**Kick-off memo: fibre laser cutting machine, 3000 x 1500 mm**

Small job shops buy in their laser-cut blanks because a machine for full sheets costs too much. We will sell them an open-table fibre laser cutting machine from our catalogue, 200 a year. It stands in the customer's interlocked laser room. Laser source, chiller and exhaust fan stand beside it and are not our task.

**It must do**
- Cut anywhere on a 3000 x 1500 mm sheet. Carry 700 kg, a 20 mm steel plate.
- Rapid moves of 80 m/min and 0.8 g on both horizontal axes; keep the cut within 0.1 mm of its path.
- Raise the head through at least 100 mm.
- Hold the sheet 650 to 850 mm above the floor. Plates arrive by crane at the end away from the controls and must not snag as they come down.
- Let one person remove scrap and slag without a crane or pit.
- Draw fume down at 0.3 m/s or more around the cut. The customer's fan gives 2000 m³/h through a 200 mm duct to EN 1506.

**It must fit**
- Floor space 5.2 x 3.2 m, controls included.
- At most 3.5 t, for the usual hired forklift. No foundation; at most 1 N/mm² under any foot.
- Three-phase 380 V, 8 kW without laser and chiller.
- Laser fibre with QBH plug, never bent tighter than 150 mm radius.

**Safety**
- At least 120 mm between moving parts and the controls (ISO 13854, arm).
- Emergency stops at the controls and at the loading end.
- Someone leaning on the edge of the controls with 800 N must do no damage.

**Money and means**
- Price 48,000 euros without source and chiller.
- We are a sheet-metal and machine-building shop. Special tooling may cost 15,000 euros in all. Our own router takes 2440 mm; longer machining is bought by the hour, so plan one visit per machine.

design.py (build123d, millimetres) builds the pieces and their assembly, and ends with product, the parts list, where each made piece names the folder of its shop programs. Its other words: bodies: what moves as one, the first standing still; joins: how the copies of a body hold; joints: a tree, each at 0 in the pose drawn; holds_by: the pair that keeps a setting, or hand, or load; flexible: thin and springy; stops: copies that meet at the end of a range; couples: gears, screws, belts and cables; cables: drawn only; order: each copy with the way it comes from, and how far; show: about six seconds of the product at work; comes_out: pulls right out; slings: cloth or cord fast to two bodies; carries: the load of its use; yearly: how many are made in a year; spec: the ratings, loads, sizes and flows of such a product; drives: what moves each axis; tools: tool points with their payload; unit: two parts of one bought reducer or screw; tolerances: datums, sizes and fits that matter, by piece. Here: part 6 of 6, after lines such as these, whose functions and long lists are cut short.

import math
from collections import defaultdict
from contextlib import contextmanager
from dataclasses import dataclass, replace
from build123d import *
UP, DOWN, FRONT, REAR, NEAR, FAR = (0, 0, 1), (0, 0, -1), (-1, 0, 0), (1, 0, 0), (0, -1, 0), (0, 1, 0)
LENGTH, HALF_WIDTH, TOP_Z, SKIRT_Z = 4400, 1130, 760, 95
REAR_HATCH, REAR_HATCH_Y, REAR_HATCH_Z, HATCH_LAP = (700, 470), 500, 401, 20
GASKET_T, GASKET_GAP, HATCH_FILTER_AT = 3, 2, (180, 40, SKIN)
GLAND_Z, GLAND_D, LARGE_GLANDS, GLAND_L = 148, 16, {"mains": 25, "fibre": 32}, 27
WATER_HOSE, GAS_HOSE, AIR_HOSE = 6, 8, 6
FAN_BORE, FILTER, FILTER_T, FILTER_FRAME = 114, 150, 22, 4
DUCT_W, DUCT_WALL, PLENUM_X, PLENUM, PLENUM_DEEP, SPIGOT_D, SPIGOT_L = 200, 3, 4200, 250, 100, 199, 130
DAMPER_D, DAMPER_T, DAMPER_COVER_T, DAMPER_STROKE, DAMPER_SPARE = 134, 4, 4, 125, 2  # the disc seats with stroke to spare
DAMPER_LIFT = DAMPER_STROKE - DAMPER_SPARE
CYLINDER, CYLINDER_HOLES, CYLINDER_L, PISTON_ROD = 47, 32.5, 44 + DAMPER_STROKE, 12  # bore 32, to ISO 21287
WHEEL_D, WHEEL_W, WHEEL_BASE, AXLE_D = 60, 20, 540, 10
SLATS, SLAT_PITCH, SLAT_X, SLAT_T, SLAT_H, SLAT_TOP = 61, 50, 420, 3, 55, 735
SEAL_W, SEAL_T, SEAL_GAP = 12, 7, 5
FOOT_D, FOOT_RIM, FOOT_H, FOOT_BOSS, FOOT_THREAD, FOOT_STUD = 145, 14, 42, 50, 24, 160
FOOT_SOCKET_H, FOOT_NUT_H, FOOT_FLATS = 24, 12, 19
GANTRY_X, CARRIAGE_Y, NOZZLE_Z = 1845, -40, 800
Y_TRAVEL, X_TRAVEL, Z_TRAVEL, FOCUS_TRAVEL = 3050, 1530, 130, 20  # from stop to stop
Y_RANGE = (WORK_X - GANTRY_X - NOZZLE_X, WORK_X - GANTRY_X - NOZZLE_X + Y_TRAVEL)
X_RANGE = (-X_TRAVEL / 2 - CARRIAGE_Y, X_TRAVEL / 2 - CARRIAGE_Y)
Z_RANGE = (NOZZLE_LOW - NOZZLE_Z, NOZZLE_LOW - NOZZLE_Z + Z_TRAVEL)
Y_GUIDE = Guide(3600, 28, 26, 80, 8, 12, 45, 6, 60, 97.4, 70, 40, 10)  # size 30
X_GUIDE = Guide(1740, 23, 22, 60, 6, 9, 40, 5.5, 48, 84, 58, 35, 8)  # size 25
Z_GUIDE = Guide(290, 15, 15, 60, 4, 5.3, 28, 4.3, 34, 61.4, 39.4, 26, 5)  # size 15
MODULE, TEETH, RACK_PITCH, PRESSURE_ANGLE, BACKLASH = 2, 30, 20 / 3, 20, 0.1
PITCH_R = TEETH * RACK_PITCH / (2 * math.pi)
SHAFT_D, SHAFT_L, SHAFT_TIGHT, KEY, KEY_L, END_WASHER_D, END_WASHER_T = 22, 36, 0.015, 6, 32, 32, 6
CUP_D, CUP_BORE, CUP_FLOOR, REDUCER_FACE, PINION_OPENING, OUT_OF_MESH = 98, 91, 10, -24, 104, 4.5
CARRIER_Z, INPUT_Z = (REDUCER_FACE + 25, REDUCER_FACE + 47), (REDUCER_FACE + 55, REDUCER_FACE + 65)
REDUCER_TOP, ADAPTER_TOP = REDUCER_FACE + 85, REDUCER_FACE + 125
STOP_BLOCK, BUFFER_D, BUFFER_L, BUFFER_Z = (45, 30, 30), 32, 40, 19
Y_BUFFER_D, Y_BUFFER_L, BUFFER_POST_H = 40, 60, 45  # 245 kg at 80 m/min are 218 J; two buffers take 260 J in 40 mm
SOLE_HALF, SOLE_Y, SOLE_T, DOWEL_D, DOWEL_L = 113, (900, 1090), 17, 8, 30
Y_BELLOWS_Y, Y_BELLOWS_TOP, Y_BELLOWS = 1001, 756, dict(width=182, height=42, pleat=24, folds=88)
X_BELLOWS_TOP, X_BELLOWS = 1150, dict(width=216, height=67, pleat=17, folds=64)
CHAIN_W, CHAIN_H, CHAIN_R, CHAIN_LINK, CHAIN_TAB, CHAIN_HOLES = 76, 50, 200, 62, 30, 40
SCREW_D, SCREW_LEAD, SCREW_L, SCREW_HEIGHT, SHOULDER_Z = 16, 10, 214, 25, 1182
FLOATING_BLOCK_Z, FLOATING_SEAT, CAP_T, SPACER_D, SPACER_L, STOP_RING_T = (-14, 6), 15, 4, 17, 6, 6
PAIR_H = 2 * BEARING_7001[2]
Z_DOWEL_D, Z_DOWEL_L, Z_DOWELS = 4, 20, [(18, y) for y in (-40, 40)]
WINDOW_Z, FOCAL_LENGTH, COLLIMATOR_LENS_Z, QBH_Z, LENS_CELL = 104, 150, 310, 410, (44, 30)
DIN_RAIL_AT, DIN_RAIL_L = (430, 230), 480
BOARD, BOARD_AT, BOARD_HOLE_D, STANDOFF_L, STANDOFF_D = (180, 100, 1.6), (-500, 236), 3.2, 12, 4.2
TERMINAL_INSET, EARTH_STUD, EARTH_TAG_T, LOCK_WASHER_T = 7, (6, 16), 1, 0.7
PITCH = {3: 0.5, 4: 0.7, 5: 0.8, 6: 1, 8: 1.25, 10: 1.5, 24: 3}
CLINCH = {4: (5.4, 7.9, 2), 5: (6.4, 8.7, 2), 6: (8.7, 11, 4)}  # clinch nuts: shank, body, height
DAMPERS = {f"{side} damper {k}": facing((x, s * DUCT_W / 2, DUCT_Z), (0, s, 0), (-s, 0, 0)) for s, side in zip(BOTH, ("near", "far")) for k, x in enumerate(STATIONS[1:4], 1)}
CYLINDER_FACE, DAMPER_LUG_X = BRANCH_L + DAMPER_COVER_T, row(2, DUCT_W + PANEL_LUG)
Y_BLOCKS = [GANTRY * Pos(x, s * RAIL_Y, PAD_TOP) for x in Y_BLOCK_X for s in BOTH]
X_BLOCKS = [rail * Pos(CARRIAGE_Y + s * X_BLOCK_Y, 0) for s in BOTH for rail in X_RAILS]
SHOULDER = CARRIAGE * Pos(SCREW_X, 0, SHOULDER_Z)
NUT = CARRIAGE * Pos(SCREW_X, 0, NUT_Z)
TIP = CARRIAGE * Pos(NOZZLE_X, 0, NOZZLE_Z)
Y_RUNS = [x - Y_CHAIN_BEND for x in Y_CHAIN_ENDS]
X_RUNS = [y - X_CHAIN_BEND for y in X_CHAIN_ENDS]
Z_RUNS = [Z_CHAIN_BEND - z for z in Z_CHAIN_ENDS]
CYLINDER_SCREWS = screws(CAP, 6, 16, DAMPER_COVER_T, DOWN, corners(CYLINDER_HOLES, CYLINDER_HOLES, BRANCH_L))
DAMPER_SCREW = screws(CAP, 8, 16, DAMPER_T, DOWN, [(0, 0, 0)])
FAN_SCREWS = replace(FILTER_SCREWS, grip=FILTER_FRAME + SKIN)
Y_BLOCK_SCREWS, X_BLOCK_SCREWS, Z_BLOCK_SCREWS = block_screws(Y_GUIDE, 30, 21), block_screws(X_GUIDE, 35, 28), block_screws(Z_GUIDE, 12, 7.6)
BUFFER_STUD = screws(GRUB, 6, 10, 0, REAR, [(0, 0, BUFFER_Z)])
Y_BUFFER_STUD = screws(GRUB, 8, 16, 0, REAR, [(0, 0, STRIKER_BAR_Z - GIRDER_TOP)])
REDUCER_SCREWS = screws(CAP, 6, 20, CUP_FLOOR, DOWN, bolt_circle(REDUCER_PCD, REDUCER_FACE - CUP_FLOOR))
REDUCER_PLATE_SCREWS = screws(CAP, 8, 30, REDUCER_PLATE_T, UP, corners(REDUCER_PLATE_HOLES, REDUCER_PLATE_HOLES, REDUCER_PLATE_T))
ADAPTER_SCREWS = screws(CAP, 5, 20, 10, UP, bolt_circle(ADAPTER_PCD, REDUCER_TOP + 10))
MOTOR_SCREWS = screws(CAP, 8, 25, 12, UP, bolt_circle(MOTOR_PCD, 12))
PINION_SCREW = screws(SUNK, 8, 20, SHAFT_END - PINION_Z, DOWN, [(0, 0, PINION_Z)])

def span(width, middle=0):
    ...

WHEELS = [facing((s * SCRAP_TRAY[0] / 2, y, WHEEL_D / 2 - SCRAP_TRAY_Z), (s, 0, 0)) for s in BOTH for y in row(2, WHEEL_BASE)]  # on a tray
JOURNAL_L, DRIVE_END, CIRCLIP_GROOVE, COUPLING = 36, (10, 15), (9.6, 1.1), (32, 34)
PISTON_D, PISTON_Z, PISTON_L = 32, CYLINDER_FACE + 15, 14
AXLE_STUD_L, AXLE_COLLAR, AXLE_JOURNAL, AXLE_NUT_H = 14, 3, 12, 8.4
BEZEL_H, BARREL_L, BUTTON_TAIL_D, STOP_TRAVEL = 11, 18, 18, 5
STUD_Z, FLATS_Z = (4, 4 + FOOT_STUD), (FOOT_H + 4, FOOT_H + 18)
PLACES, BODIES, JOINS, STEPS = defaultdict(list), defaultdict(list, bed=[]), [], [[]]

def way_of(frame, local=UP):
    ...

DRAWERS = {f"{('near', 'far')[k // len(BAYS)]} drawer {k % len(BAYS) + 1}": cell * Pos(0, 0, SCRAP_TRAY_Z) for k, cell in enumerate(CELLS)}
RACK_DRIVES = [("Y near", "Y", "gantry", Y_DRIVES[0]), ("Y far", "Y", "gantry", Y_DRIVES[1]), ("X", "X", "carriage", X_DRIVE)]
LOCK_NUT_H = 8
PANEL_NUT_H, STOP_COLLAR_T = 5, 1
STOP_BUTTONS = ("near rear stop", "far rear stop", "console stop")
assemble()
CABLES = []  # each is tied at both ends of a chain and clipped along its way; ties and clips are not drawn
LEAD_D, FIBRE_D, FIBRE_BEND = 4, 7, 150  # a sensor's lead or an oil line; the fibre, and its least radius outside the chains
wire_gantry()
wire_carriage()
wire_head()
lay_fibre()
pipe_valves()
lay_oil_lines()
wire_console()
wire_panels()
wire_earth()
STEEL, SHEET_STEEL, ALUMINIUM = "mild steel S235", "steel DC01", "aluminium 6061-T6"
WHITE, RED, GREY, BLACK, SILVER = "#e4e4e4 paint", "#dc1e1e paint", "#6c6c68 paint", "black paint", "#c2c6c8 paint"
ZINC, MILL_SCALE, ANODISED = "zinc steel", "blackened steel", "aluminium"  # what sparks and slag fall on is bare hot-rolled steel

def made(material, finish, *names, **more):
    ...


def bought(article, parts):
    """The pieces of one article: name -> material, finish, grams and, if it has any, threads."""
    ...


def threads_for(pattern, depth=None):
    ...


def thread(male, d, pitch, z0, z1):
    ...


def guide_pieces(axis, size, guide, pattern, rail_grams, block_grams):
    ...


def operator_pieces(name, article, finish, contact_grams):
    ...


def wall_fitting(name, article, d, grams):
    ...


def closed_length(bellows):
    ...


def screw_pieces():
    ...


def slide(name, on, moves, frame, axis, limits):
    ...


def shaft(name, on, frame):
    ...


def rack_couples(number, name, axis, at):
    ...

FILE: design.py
REDUCTION, REDUCER_EFFICIENCY, SCREW_EFFICIENCY, OVERLOAD = 5, 0.95, 0.9, 3
RAPID = 2000 / 60 / REDUCTION * TEETH * RACK_PITCH  # 80 m/min at 2000 rpm


def drive(joint, fixed, moving, newtons, speed, brake=False, overload=OVERLOAD):
    return {"joint": joint, "by": [fixed, moving], "rated": round(newtons), "peak": round(overload * newtons), "speed": round(speed), "brake": brake}


def rack_force(newton_metres):
    return newton_metres * REDUCTION * REDUCER_EFFICIENCY * 1000 / PITCH_R


def draw_on(bay):
    """Shuts the dampers of all other bays."""
    return {name: 0 if name.endswith(str(bay)) else DAMPER_LIFT for name in DAMPERS}


DAMPER_PULL = 0.6 * math.pi / 4 * (PISTON_D ** 2 - PISTON_ROD ** 2)  # at 6 bar
CUTTING_Z = SLAT_TOP + 3 - NOZZLE_Z  # 1 mm over a 2 mm sheet

product = {
    "name": "Fibre laser cutting machine 3000 x 1500",
    "yearly": 200,
    "pieces": {
        **made(STEEL, BLACK, "Near girder", "Far girder", "Side sill", "Post", "Cross sill", "Front header", "Middle header", "Rear header", "Tail tube", "Spine",
               "Panel lug", "End plate", "Foot plate", "Cover post", "Rail pad", "Short rail pad", "Bellows anchor", "Duct", "Duct cap", "Plenum", "Plenum lid", "Exhaust spigot",
               "Duct branch", "Funnel half", "Tray lid", "Tray runner", "Chain trough", "Arm pad", "Buffer post", "Chain tray", "Tray bracket", "Pinion guard",
               "Bay floor", "Bay front", "Near bay side", "Far bay side"),
        **made(STEEL, MILL_SCALE, "Comb", "Slat", "Heat shield", "Long heat shield", "Spine shield", "Scrap tray", "Tray handle"),
        **made(STEEL, ZINC, "Stop block", "Jack block", "Wiper plate", "Chain hanger", "Striker bar", "Bearing cap", "Bearing spacer", "Control panel", "Drive panel",
               "Rack guard", "Damper cover", "Damper disc"),
        **made(SHEET_STEEL, WHITE, "Near side cover", "Far side cover", "Front cover", "Rear cover", "Rear hatch", "Near housing", "Far housing", "Housing wall",
               "Near housing top", "Far housing top", "Hood", "Hood side", "Console face", "Console cheek", "Keyboard well", "Gas hatch", "Arm filler"),
        **made(STEEL, WHITE, "Housing floor", "Cover lug", "Console back", "Console bracket", "Console rib", "Arm flange", "Arm foot"),
        **made("stainless steel 304", WHITE, "Console arm"),
        **made(SHEET_STEEL, RED, "Front panel", "Motor hatch", "Z cover", "Z cover side", "Z cover back", "Z door"),
        **made(STEEL, RED, "Chain anchor", "Chain shelf"),
        **made(SHEET_STEEL, GREY, "Near skirt", "Far skirt", "Front skirt"),
        **made(STEEL, GREY, "Rear deck"),
        **made("aluminium 6063-T6", SILVER, "Beam"),
        **made("aluminium 5052-H32", SILVER, "Leg web"),
        **made(ALUMINIUM, SILVER, "Leg cheek", "Leg sole", "Beam end"),
        **made(ALUMINIUM, ANODISED, "Near saddle", "Far saddle", "Reducer plate", "Carriage plate", "Knee", "Z base", "Z slide", "Nut housing", "Fixed bearing block",
               "Floating bearing block", "Z motor plate", "Chain mast"),
        **made("FR4", "green", "IO board"),
        **made(STEEL, BLACK, "Foot pad", threads=thread(False, FOOT_THREAD, PITCH[FOOT_THREAD], 0, FOOT_H)),
        **made(STEEL, BLACK, "Foot socket", threads=thread(False, FOOT_THREAD, PITCH[FOOT_THREAD], -FOOT_SOCKET_H, 0)),
        **screw_pieces(),
        **bought(f"levelling stud M{FOOT_THREAD} x {FOOT_STUD} with spanner flats {FOOT_FLATS}", {
            "Foot stud": ("steel", MILL_SCALE, 480, [part for ends in zip(STUD_Z, FLATS_Z) for part in thread(True, FOOT_THREAD, PITCH[FOOT_THREAD], *ends)])}),
        **bought(f"thin hexagon lock nut M{FOOT_THREAD}, DIN 439", {"Foot nut": ("steel", MILL_SCALE, 60, thread(False, FOOT_THREAD, PITCH[FOOT_THREAD], 0, FOOT_NUT_H))}),
        "Axle nut": {"bought": f"ISO4032 M{AXLE_D}", "finish": ZINC},
        "Slot washer": {"bought": f"ISO7089 M{REDUCER_PLATE_SCREWS.d}", "finish": ZINC},
        "Dowel": {"bought": f"ISO2338 {DOWEL_D}x{DOWEL_L}"},
        "Small dowel": {"bought": f"ISO2338 {Z_DOWEL_D}x{Z_DOWEL_L}"},
        "Standoff": {"bought": f"STANDOFF M3x{STANDOFF_L}"},
        "Display stud": {"bought": "STUD M4x10"},
        "Display nut": {"bought": "ISO4032 M4"},
        "Earth stud": {"bought": "STUD M{}x{}".format(*EARTH_STUD)},
        "Earth nut": {"bought": f"ISO4032 M{EARTH_STUD[0]}"},
        **{f"Clinch nut M{d}": {"bought": f"CLINCH M{d}"} for d in CLINCH},
        **guide_pieces("Y", 30, Y_GUIDE, Y_BLOCK_SCREWS, 16100, 880),
        **guide_pieces("X", 25, X_GUIDE, X_BLOCK_SCREWS, 5590, 510),
        **guide_pieces("Z", 15, Z_GUIDE, Z_BLOCK_SCREWS, 425, 180),
        **bought("helical rack and pinion set, module 2, 30 teeth, hardened and ground, DIN 6", {
            "Rack": ("hardened steel", "ground steel", 3470), "Pinion": ("hardened steel", "ground steel", 640)}),
        **bought(f"countersunk shaft end washer {END_WASHER_D} x {END_WASHER_T}, for M8", {"End washer": ("steel", MILL_SCALE, 31)}),
        **bought(f"parallel key DIN 6885 B {KEY} x {KEY} x {KEY_L}", {"Key": ("steel C45", "bright steel", 9)}),
        **bought(f"planetary reducer 90, 5:1, 3 arcmin, 160 N m, shaft {SHAFT_D} x {SHAFT_L}", {
            "Reducer case": ("steel", "bright steel", 2300, threads_for(REDUCER_SCREWS) + threads_for(ADAPTER_SCREWS)),
            "Reducer output": ("hardened steel", "ground steel", 730, threads_for(PINION_SCREW)), "Reducer input": ("hardened steel", "ground steel", 400)}),

        **bought("motor adapter, size 90 to 130 flange", {"Motor adapter": ("aluminium", ANODISED, 780, threads_for(MOTOR_SCREWS.on(Pos(0, 0, ADAPTER_TOP)), 18))}),
        **bought("AC servo motor 130, 400 V 1.5 kW, 7.2 N m, 2000 rpm, 17 bit absolute encoder", {"Y motor": ("aluminium", BLACK, 5200), "Y motor rotor": ("steel", "bright steel", 2100)}),
        **bought("AC servo motor 130, 400 V 1 kW, 4.8 N m, 2000 rpm, 17 bit absolute encoder", {"X motor": ("aluminium", BLACK, 4300), "X motor rotor": ("steel", "bright steel", 1700)}),
        **bought("AC servo motor 60, 400 V 400 W, 1.27 N m, 3000 rpm, holding brake, 17 bit absolute encoder", {"Z motor": ("aluminium", BLACK, 1400), "Z motor rotor": ("steel", "bright steel", 400)}),
        **bought("clamp disc coupling 32 x 34, bores 10 and 14", {"Coupling": ("aluminium", ANODISED, 60)}),
        **bought(f"ball screw and nut {SCREW_D} x {SCREW_LEAD}, thread {SCREW_L} long, 10.8 kN", {
            "Ball screw": ("bearing steel", "bright steel", 376, thread(True, 12, 1, PAIR_H + SPACER_L - 2, JOURNAL_L)), "Ball nut": ("bearing steel", "grey steel", 241)}),
        **bought("angular contact ball bearing 7001 AC, sealed", {"Thrust bearing outer": ("bearing steel", "ground steel", 14), "Thrust bearing inner": ("bearing steel", "ground steel", 8)}),
        **bought("deep groove ball bearing 6000-2RS", {"Tail bearing outer": ("bearing steel", "ground steel", 12), "Tail bearing inner": ("bearing steel", "ground steel", 7)}),
        **bought("self-locking bearing nut M12 x 1", {"Bearing lock nut": ("steel", MILL_SCALE, 12, thread(False, 12, 1, 0, LOCK_NUT_H))}),
        "Circlip": {"bought": "external circlip DIN 471 10 x 1", "material": "spring steel", "finish": MILL_SCALE, "grams": 0.4, "flexible": True},
        **bought("rubber stop ring 28 x 18 x 6", {"Stop ring": ("rubber NBR", "black rubber", 3)}),
        **bought(f"cellular polyurethane buffer {BUFFER_D} x {BUFFER_L}, stud M6, 60 J", {"Buffer": ("polyurethane rubber", "black rubber", 30, thread(True, 6, 1, 0, -BUFFER_STUD.length))}),
        **bought(f"cellular polyurethane buffer {Y_BUFFER_D} x {Y_BUFFER_L}, stud M8, 130 J", {
            "Y buffer": ("polyurethane rubber", "black rubber", 70, thread(True, 8, PITCH[8], 0, -Y_BUFFER_STUD.length))}),
        **bought(f"steel wheel {WHEEL_D} x {WHEEL_W} with sealed ball bearing, on a stud axle M{AXLE_D}, 80 kg", {
            "Tray wheel": ("steel", MILL_SCALE, 400), "Wheel axle": ("steel", MILL_SCALE, 44, thread(True, AXLE_D, PITCH[AXLE_D], 0, -AXLE_STUD_L))}),
        **bought(f"double-acting pneumatic cylinder ISO 21287, {PISTON_D} x {DAMPER_STROKE}, extended rod with scraper, 6 bar", {
            "Damper cylinder": ("aluminium", ANODISED, 500, threads_for(CYLINDER_SCREWS)), "Damper rod": ("stainless steel", "bright steel", 170, threads_for(DAMPER_SCREW))}),
        **bought("inductive proximity sensor 18 x 18 x 34, side face, 24 V PNP, 5 mm", {"Limit switch": ("PBT", "orange plastic", 25)}),
        **bought("fibre laser cutting head, QBH, collimator 100, focus 150, with capacitive sensor and focus servo motor", {
            "Head body": ("aluminium", "dark grey paint", 2900), "Sensor cone": ("stainless steel", "bright steel", 350), "Ceramic ring": ("ceramic", "white plastic", 20),
            "Nozzle": ("copper", "copper", 40), "Window drawer": ("aluminium", ANODISED, 65), "Protective window": ("glass", "clear", 8), "Collimating lens": ("glass", "clear", 6),
            "Focusing lens": ("glass", "clear", 6), "Lens cell": ("aluminium", ANODISED, 70), "Fibre plug": ("stainless steel", "bright steel", 200)}),
        **{f"{axis} cable chain": {"bought": f"closed cable chain {CHAIN_W} x {CHAIN_H}, R {CHAIN_R}, {round((sum(runs) + math.pi * CHAIN_R) / CHAIN_LINK)} links", "material": "PA6",
                                   "finish": "black plastic", "grams": round(sum(runs) + math.pi * CHAIN_R), "flexible": True}
           for axis, runs in (("Y", Y_RUNS), ("X", X_RUNS), ("Z", Z_RUNS))},
        **{name: {"bought": f"pleated way cover, flame-resistant, {name.lower()}, {closed_length(size):.0f} long closed", "material": "fabric", "finish": "black fabric", "grams": grams}
           for name, size, grams in (("Front Y bellows", Y_BELLOWS, 800), ("Rear Y bellows", Y_BELLOWS, 800), ("Near X bellows", X_BELLOWS, 620), ("Far X bellows", X_BELLOWS, 620))},
        **bought("ball transfer 19, two-hole flange, 60 kg", {"Ball transfer": ("zinc steel", ZINC, 70), "Transfer ball": ("bearing steel", "chrome", 28)}),
        **bought("LED signal tower 70, three tiers, 24 V 3 W", {
            "Tower base": ("PC", "black plastic", 190), "Green lamp": ("PC", "#14c81e plastic", 70), "Yellow lamp": ("PC", "#ebe11e plastic", 70),
            "Red lamp": ("PC", "#d20f14 plastic", 70), "Tower cap": ("PC", "black plastic", 25)}),
        **bought("oil pump 1 l with a clear tank, 24 V 20 W", {"Oil pump": ("PC", "light grey plastic", 2400)}),
        **bought("sensor distribution box, six M12 ports, 24 V", {"Sensor box": ("PBT", "grey plastic", 220)}),
        **bought("servo drive 400 V 1.5 kW, 14 A peak, with braking resistor and dynamic brake", {"Servo drive": ("aluminium", "light grey plastic", 2700)}),
        **bought("servo drive 400 V 400 W, 5 A peak, with an output for a holding brake", {"Z servo drive": ("aluminium", "light grey plastic", 1500)}),
        **bought("three-phase mains filter 400 V 25 A", {"Mains filter": ("steel", ZINC, 1400)}),
        **bought("fanless industrial PC with four-axis motion card, 24 V 60 W", {"Industrial PC": ("aluminium", "dark grey paint", 3200)}),
        **bought("capacitive height and focus controller, 24 V 15 W", {"Height controller": ("aluminium", "dark grey paint", 600)}),
        **bought("enclosed power supply 24 V 200 W, 8.8 A, on a mounting plate", {"Power supply": ("aluminium", ANODISED, 900)}),
        **bought("cutting gas manifold, two solenoids, two check valves and one proportional regulator, 24 V, 25 bar", {"Gas valve block": ("brass", "brass", 2200)}),
        **bought("pneumatic manifold, three 5/2 solenoid valves, 24 V 2 W each, 8 bar", {"Air valve block": ("aluminium", ANODISED, 700)}),
        **bought(f"DIN rail 35 x 7.5, {DIN_RAIL_L} long", {"DIN rail": ("steel", ZINC, 170)}),
        **bought("clip-on terminal strip, ten ways and an earth bar, 6 mm2", {"Terminal strip": ("PA6", "grey plastic", 140)}),
        **bought("clip-on circuit breaker, three poles, 400 V C16", {"Circuit breaker": ("PA6", "white plastic", 360)}),
        **bought("clip-on circuit breaker, one pole and neutral, 230 V C6", {"Control breaker": ("PA6", "white plastic", 120)}),
        **bought("clip-on contactor, three poles, 400 V 25 A, coil 24 V", {"Contactor": ("PA6", "dark grey plastic", 530)}),
        **bought("clip-on safety relay, two channels, manual reset, 24 V", {"Safety relay": ("PA6", "yellow plastic", 190)}),
        **bought("crimp ring tag 6 mm2 for M6, earth", {"Earth tag": ("copper", "tin", 3)}),
        **bought("fan 120 x 38, 24 V 6 W", {"Fan": ("PBT", "black plastic", 260, threads_for(FAN_SCREWS, 10))}),
        **bought(f"louvred cabinet filter {FILTER} x {FILTER} with G4 mat, IP54", {"Air filter": ("ABS", "light grey plastic", 160), "Filter mat": ("felt", "white fabric", 6)}),
        **bought(f"self-adhesive EPDM foam tape {HATCH_LAP} x {GASKET_T}", {"Hatch gasket": ("foam", "black foam", 20)}),
        **bought(f"self-adhesive EPDM foam tape {SEAL_W} x {SEAL_T}", {"Bay seal": ("foam", "black foam", 65)}),
        **bought(f"self-adhesive EPDM foam collar for a {SPIGOT_D} duct spigot", {"Spigot seal": ("foam", "black foam", 24)}),
        **bought("split cable entry plate, 15 membranes for 3 to 10 mm, IP54", {"Cable entry": ("PA6", "grey plastic", 55)}),
        **wall_fitting("Mains gland", "brass cable gland M25 x 1.5, long dome", LARGE_GLANDS["mains"], 60),
        **wall_fitting("Fibre gland", "split brass cable gland M32 x 1.5, insert for 7 mm", LARGE_GLANDS["fibre"], 90),  # its hole passes the QBH plug
        **wall_fitting("Gland", "brass cable gland M16 x 1.5", GLAND_D, 25),
        **bought("rubber grommet for a 25 mm hole, 25 x 19, 2 mm panel", {"Grommet": ("rubber", "black rubber", 3)}),
        **bought("rubber grommet for a 60 mm hole, 60 x 54, 4 mm panel", {"Large grommet": ("rubber", "black rubber", 9)}),
        **bought("flanged rubber cable bush 40 x 36 x 12", {"Cable bush": ("rubber", "black rubber", 5)}),
        **wall_fitting("Lead gland", f"brass cable gland M16 x 1.5, insert for {LEAD_D} mm", GLAND_D, 25),
        **wall_fitting("Hose bulkhead", f"push-in bulkhead union for {GAS_HOSE} mm hose, M16 x 1.5, 25 bar", GLAND_D, 40),
        **wall_fitting("Water bulkhead", f"push-in bulkhead union for {WATER_HOSE} mm hose, M16 x 1.5, 16 bar", GLAND_D, 40),
        **bought("toothed lock washer DIN 6798 A 6.4", {"Toothed washer": ("steel", ZINC, 0.4)}),
        **bought("oil distributor with five metering valves", {"Oil distributor": ("aluminium", ANODISED, 90)}),
        **bought("open-frame display 17 inch with cover glass, 24 V 20 W", {"Display": ("glass", "#050505 plastic", 3200)}),
        **bought("compact USB keyboard", {"Keyboard": ("ABS", "#3c3c3c plastic", 600)}),
        **bought("USB mouse", {"Mouse": ("ABS", "#282828 plastic", 90)}),
        **bought("yellow legend disc 58 x 22", {"Stop collar": ("PVC", "yellow plastic", 3)}),
        **operator_pieces("Emergency stop", "latching mushroom emergency stop switch, 22 mm hole, two NC contacts, 24 V", "red plastic", 28),
        **bought("momentary push button switch, 22 mm hole, one NO contact, 24 V", {
            "Push button": ("PA6", "light grey plastic", 28, thread(True, 22, 1.5, -1, -14)), "Push button nut": ("PA6", "grey plastic", 3, thread(False, 22, 1.5, 0, PANEL_NUT_H))}),
        **operator_pieces("Main switch", "rotary main switch 22 mm, three poles, 400 V 32 A", "red plastic", 160),
    },
    "bodies": BODIES,
    "joins": JOINS,
    "joints": [
        slide("Y", "bed", "gantry", Y_BLOCKS[0], REAR, Y_RANGE),
        slide("X", "gantry", "carriage", X_BLOCKS[0], FAR, X_RANGE),
        slide("Z", "carriage", "slide", NUT, UP, Z_RANGE),
        slide("focus", "slide", "lens", TIP * Pos(0, 0, FOCAL_LENGTH), UP, span(FOCUS_TRAVEL)),
        *[shaft(f"{name} {part}", body, at * Pos(0, 0, z)) for name, _, body, at in RACK_DRIVES for part, z in (("pinion", REDUCER_FACE + 10), ("rotor", sum(INPUT_Z) / 2))],
        shaft("Z screw", "carriage", SHOULDER),
        *[{**slide(name, "bed", name, place, way_of(place, DOWN), (0, STOP_TRAVEL)), "holds_by": [f"Emergency stop barrel-{k}", f"Emergency stop-{k}"]}
          for k, (name, place) in enumerate(zip(STOP_BUTTONS, PLACES["Emergency stop"]), 1)],
        *[slide(name, "bed", name, seat * Pos(0, 0, CYLINDER_FACE), way_of(seat, DOWN), (0, DAMPER_LIFT)) for name, seat in DAMPERS.items()],
        *[{**slide(name, "bed", name, place, way_of(place, FAR), (0, HALF_WIDTH)), "comes_out": True} for name, place in DRAWERS.items()],
        *[shaft(f"{name} wheel {k}", name, place * wheel * Pos(0, 0, AXLE_COLLAR + WHEEL_W / 2)) for name, place in DRAWERS.items() for k, wheel in enumerate(WHEELS, 1)],
    ],
    "stops": [
        {"joint": "Y", "at": Y_RANGE[0], "between": ["Striker bar-1", "Y buffer-1"]},
        {"joint": "Y", "at": Y_RANGE[1], "between": ["Striker bar-1", "Y buffer-3"]},
        {"joint": "X", "at": X_RANGE[0], "between": ["Stop block-3", "Buffer-1"]},
        {"joint": "X", "at": X_RANGE[1], "between": ["Stop block-4", "Buffer-2"]},
        {"joint": "Z", "at": Z_RANGE[0], "between": ["Ball nut-1", "Stop ring-2"]},
        {"joint": "Z", "at": Z_RANGE[1], "between": ["Ball nut-1", "Stop ring-1"]},
        *[{"joint": name, "at": DAMPER_LIFT, "between": [f"Damper disc-{k}", "Duct-1"]} for k, name in enumerate(DAMPERS, 1)],
        *[{"joint": name, "at": 0, "between": [f"Scrap tray-{k}", f"Tray lid-{k}"]} for k, name in enumerate(DRAWERS, 1)],
    ],
    "couples": [
        *[couple for number, (name, axis, _, at) in enumerate(RACK_DRIVES, 1) for couple in rack_couples(number, name, axis, at)],
        {"follows": "Z screw", "drive": "Z", "ratio": -360 / SCREW_LEAD, "between": ["Ball screw-1", "Ball nut-1"], "unit": True},
    ],
    "drives": [
        drive("Y", "Y motor-1", "Y motor rotor-1", 2 * rack_force(7.2), RAPID),  # Y motor-2 drives the far side and gives half of this force
        drive("X", "X motor-1", "X motor rotor-1", rack_force(4.8), RAPID),
        drive("Z", "Z motor-1", "Z motor rotor-1", 1.27 * SCREW_EFFICIENCY * 2000 * math.pi / SCREW_LEAD, 3000 / 60 * SCREW_LEAD, brake=True),
        drive("focus", "Head body-1", "Lens cell-1", 20, 100),
        *[drive(name, f"Damper cylinder-{k}", f"Damper rod-{k}", DAMPER_PULL, 300, overload=1) for k, name in enumerate(DAMPERS, 1)],
    ],
    "tools": [{"on": "Nozzle-1", "at": tuple(TIP.position), "payload_kg": 0}],
    "slings": [
        *[[f"{end} Y bellows-{k}", "bed", "gantry"] for end in ("Front", "Rear") for k in (1, 2)],
        *[[f"{side} X bellows-1", "gantry", "carriage"] for side in ("Near", "Far")],
        ["Y cable chain-1", "bed", "gantry"], ["X cable chain-1", "gantry", "carriage"], ["Z cable chain-1", "carriage", "slide"],
    ],
    # Rails
    #   400 V 3~ 16 A: mains gland, terminals, main switch, breaker C16, two contactors in series, filter, four servo drives (4.4 kW, 8 A).
    #   230 V 2 A: main switch, control breaker C6, power supply.
    #   24 V 8.8 A: power supply to PC with display (3.3 A), height controller (0.6 A) and I/O board with relay, coils and brake (3 A, fuse 4 A).
    #   Earth: a wire of its own from the terminals to the bed, each panel, the rear cover, each rear hatch and the gantry; the motors by their cables.
    #   The laser source and its chiller stand apart: fibre, laser control, interlock and water end at their glands.
    #   Gas, air and water stay outside the electrics bay, in the vented space beside the far girder (IEC 60204-1, 11.2.2).
    #   The pump oils all rails and the ball nut; the racks are greased by hand.
    # Consumers: driver or input; cable
    #   Y far motor and encoder: Servo drive-1; 4 x 1.5 mm2 and encoder cable through the Y chain.
    #   Y near motor and encoder: Servo drive-2; the same, and on through the beam.
    #   X motor and encoder: Servo drive-3; the same, through the Y and X chains.
    #   Z motor, brake and encoder: Z servo drive and its brake output; 6 x 0.75 mm2 and encoder cable through the Y and X chains.
    #   Focus motor and capacitive nozzle sensor: height controller; one cable through all three chains.
    #   Y limit switches: two leads along the far girder to the overtravel inputs of both Y drives, which brake at peak force without the PC.
    #   X and Z limit switches, oil pump: sensor box, whose trunk goes through the Y chain to I/O board inputs and an output.
    #   Signal tower, gas valves, damper valves: I/O board outputs; the tower's lead through the Y chain and the beam. Fan: the board's fused 24 V.
    #   Push buttons: I/O board inputs; display, keyboard and mouse: PC; all through the console arm.
    #   Damper cylinders: one 5/2 valve for the two of each bay; two hoses along the far side.
    #   Emergency stops, on the console and at both rear corners: two channels in series to the safety relay, which drops both contactors, the Z brake's supply,
    #     the gas valves' supply and the laser interlock. The top button resets the relay. The door switch of the laser room comes in by the interlock cable.
    "cables": CABLES,
    "order": STEPS[0],
    "show": [
        {"move": {"Y": -200, "X": -200, **draw_on(2)}, "seconds": 0.9},
        {"move": {"Z": CUTTING_Z, "focus": -4}, "seconds": 0.5},
        {"light": True, "seconds": 0.3},
        {"move": {"Y": 720}, "seconds": 1.3},
        {"move": {"X": 80}, "seconds": 0.5},
        {"move": {"Y": 570, "X": 230}, "seconds": 0.4},
        {"move": {"Y": -200}, "seconds": 1.1},
        {"move": {"X": -200}, "seconds": 0.7},
        {"move": {"Z": 40, "focus": 0}, "seconds": 0.5},
        {"move": {"Y": 0, "X": 0, "Z": 0}, "seconds": 0.8},
    ],
    "carries": [{"on": [f"Slat-{k + 1}" for k in range(SLATS)], "newtons": 6870}],  # 700 kg of sheet
    # Dowel holes are reamed through both pieces, once the gantry is square and the Z motor's pilot is in line with the screw.
    "tolerances": {"together": [["Leg sole", "Near saddle"], ["Z base", "Z motor plate"]]},
    "spec": {"grams": 3_000_000, "volts": 380, "watts": 8000},
}
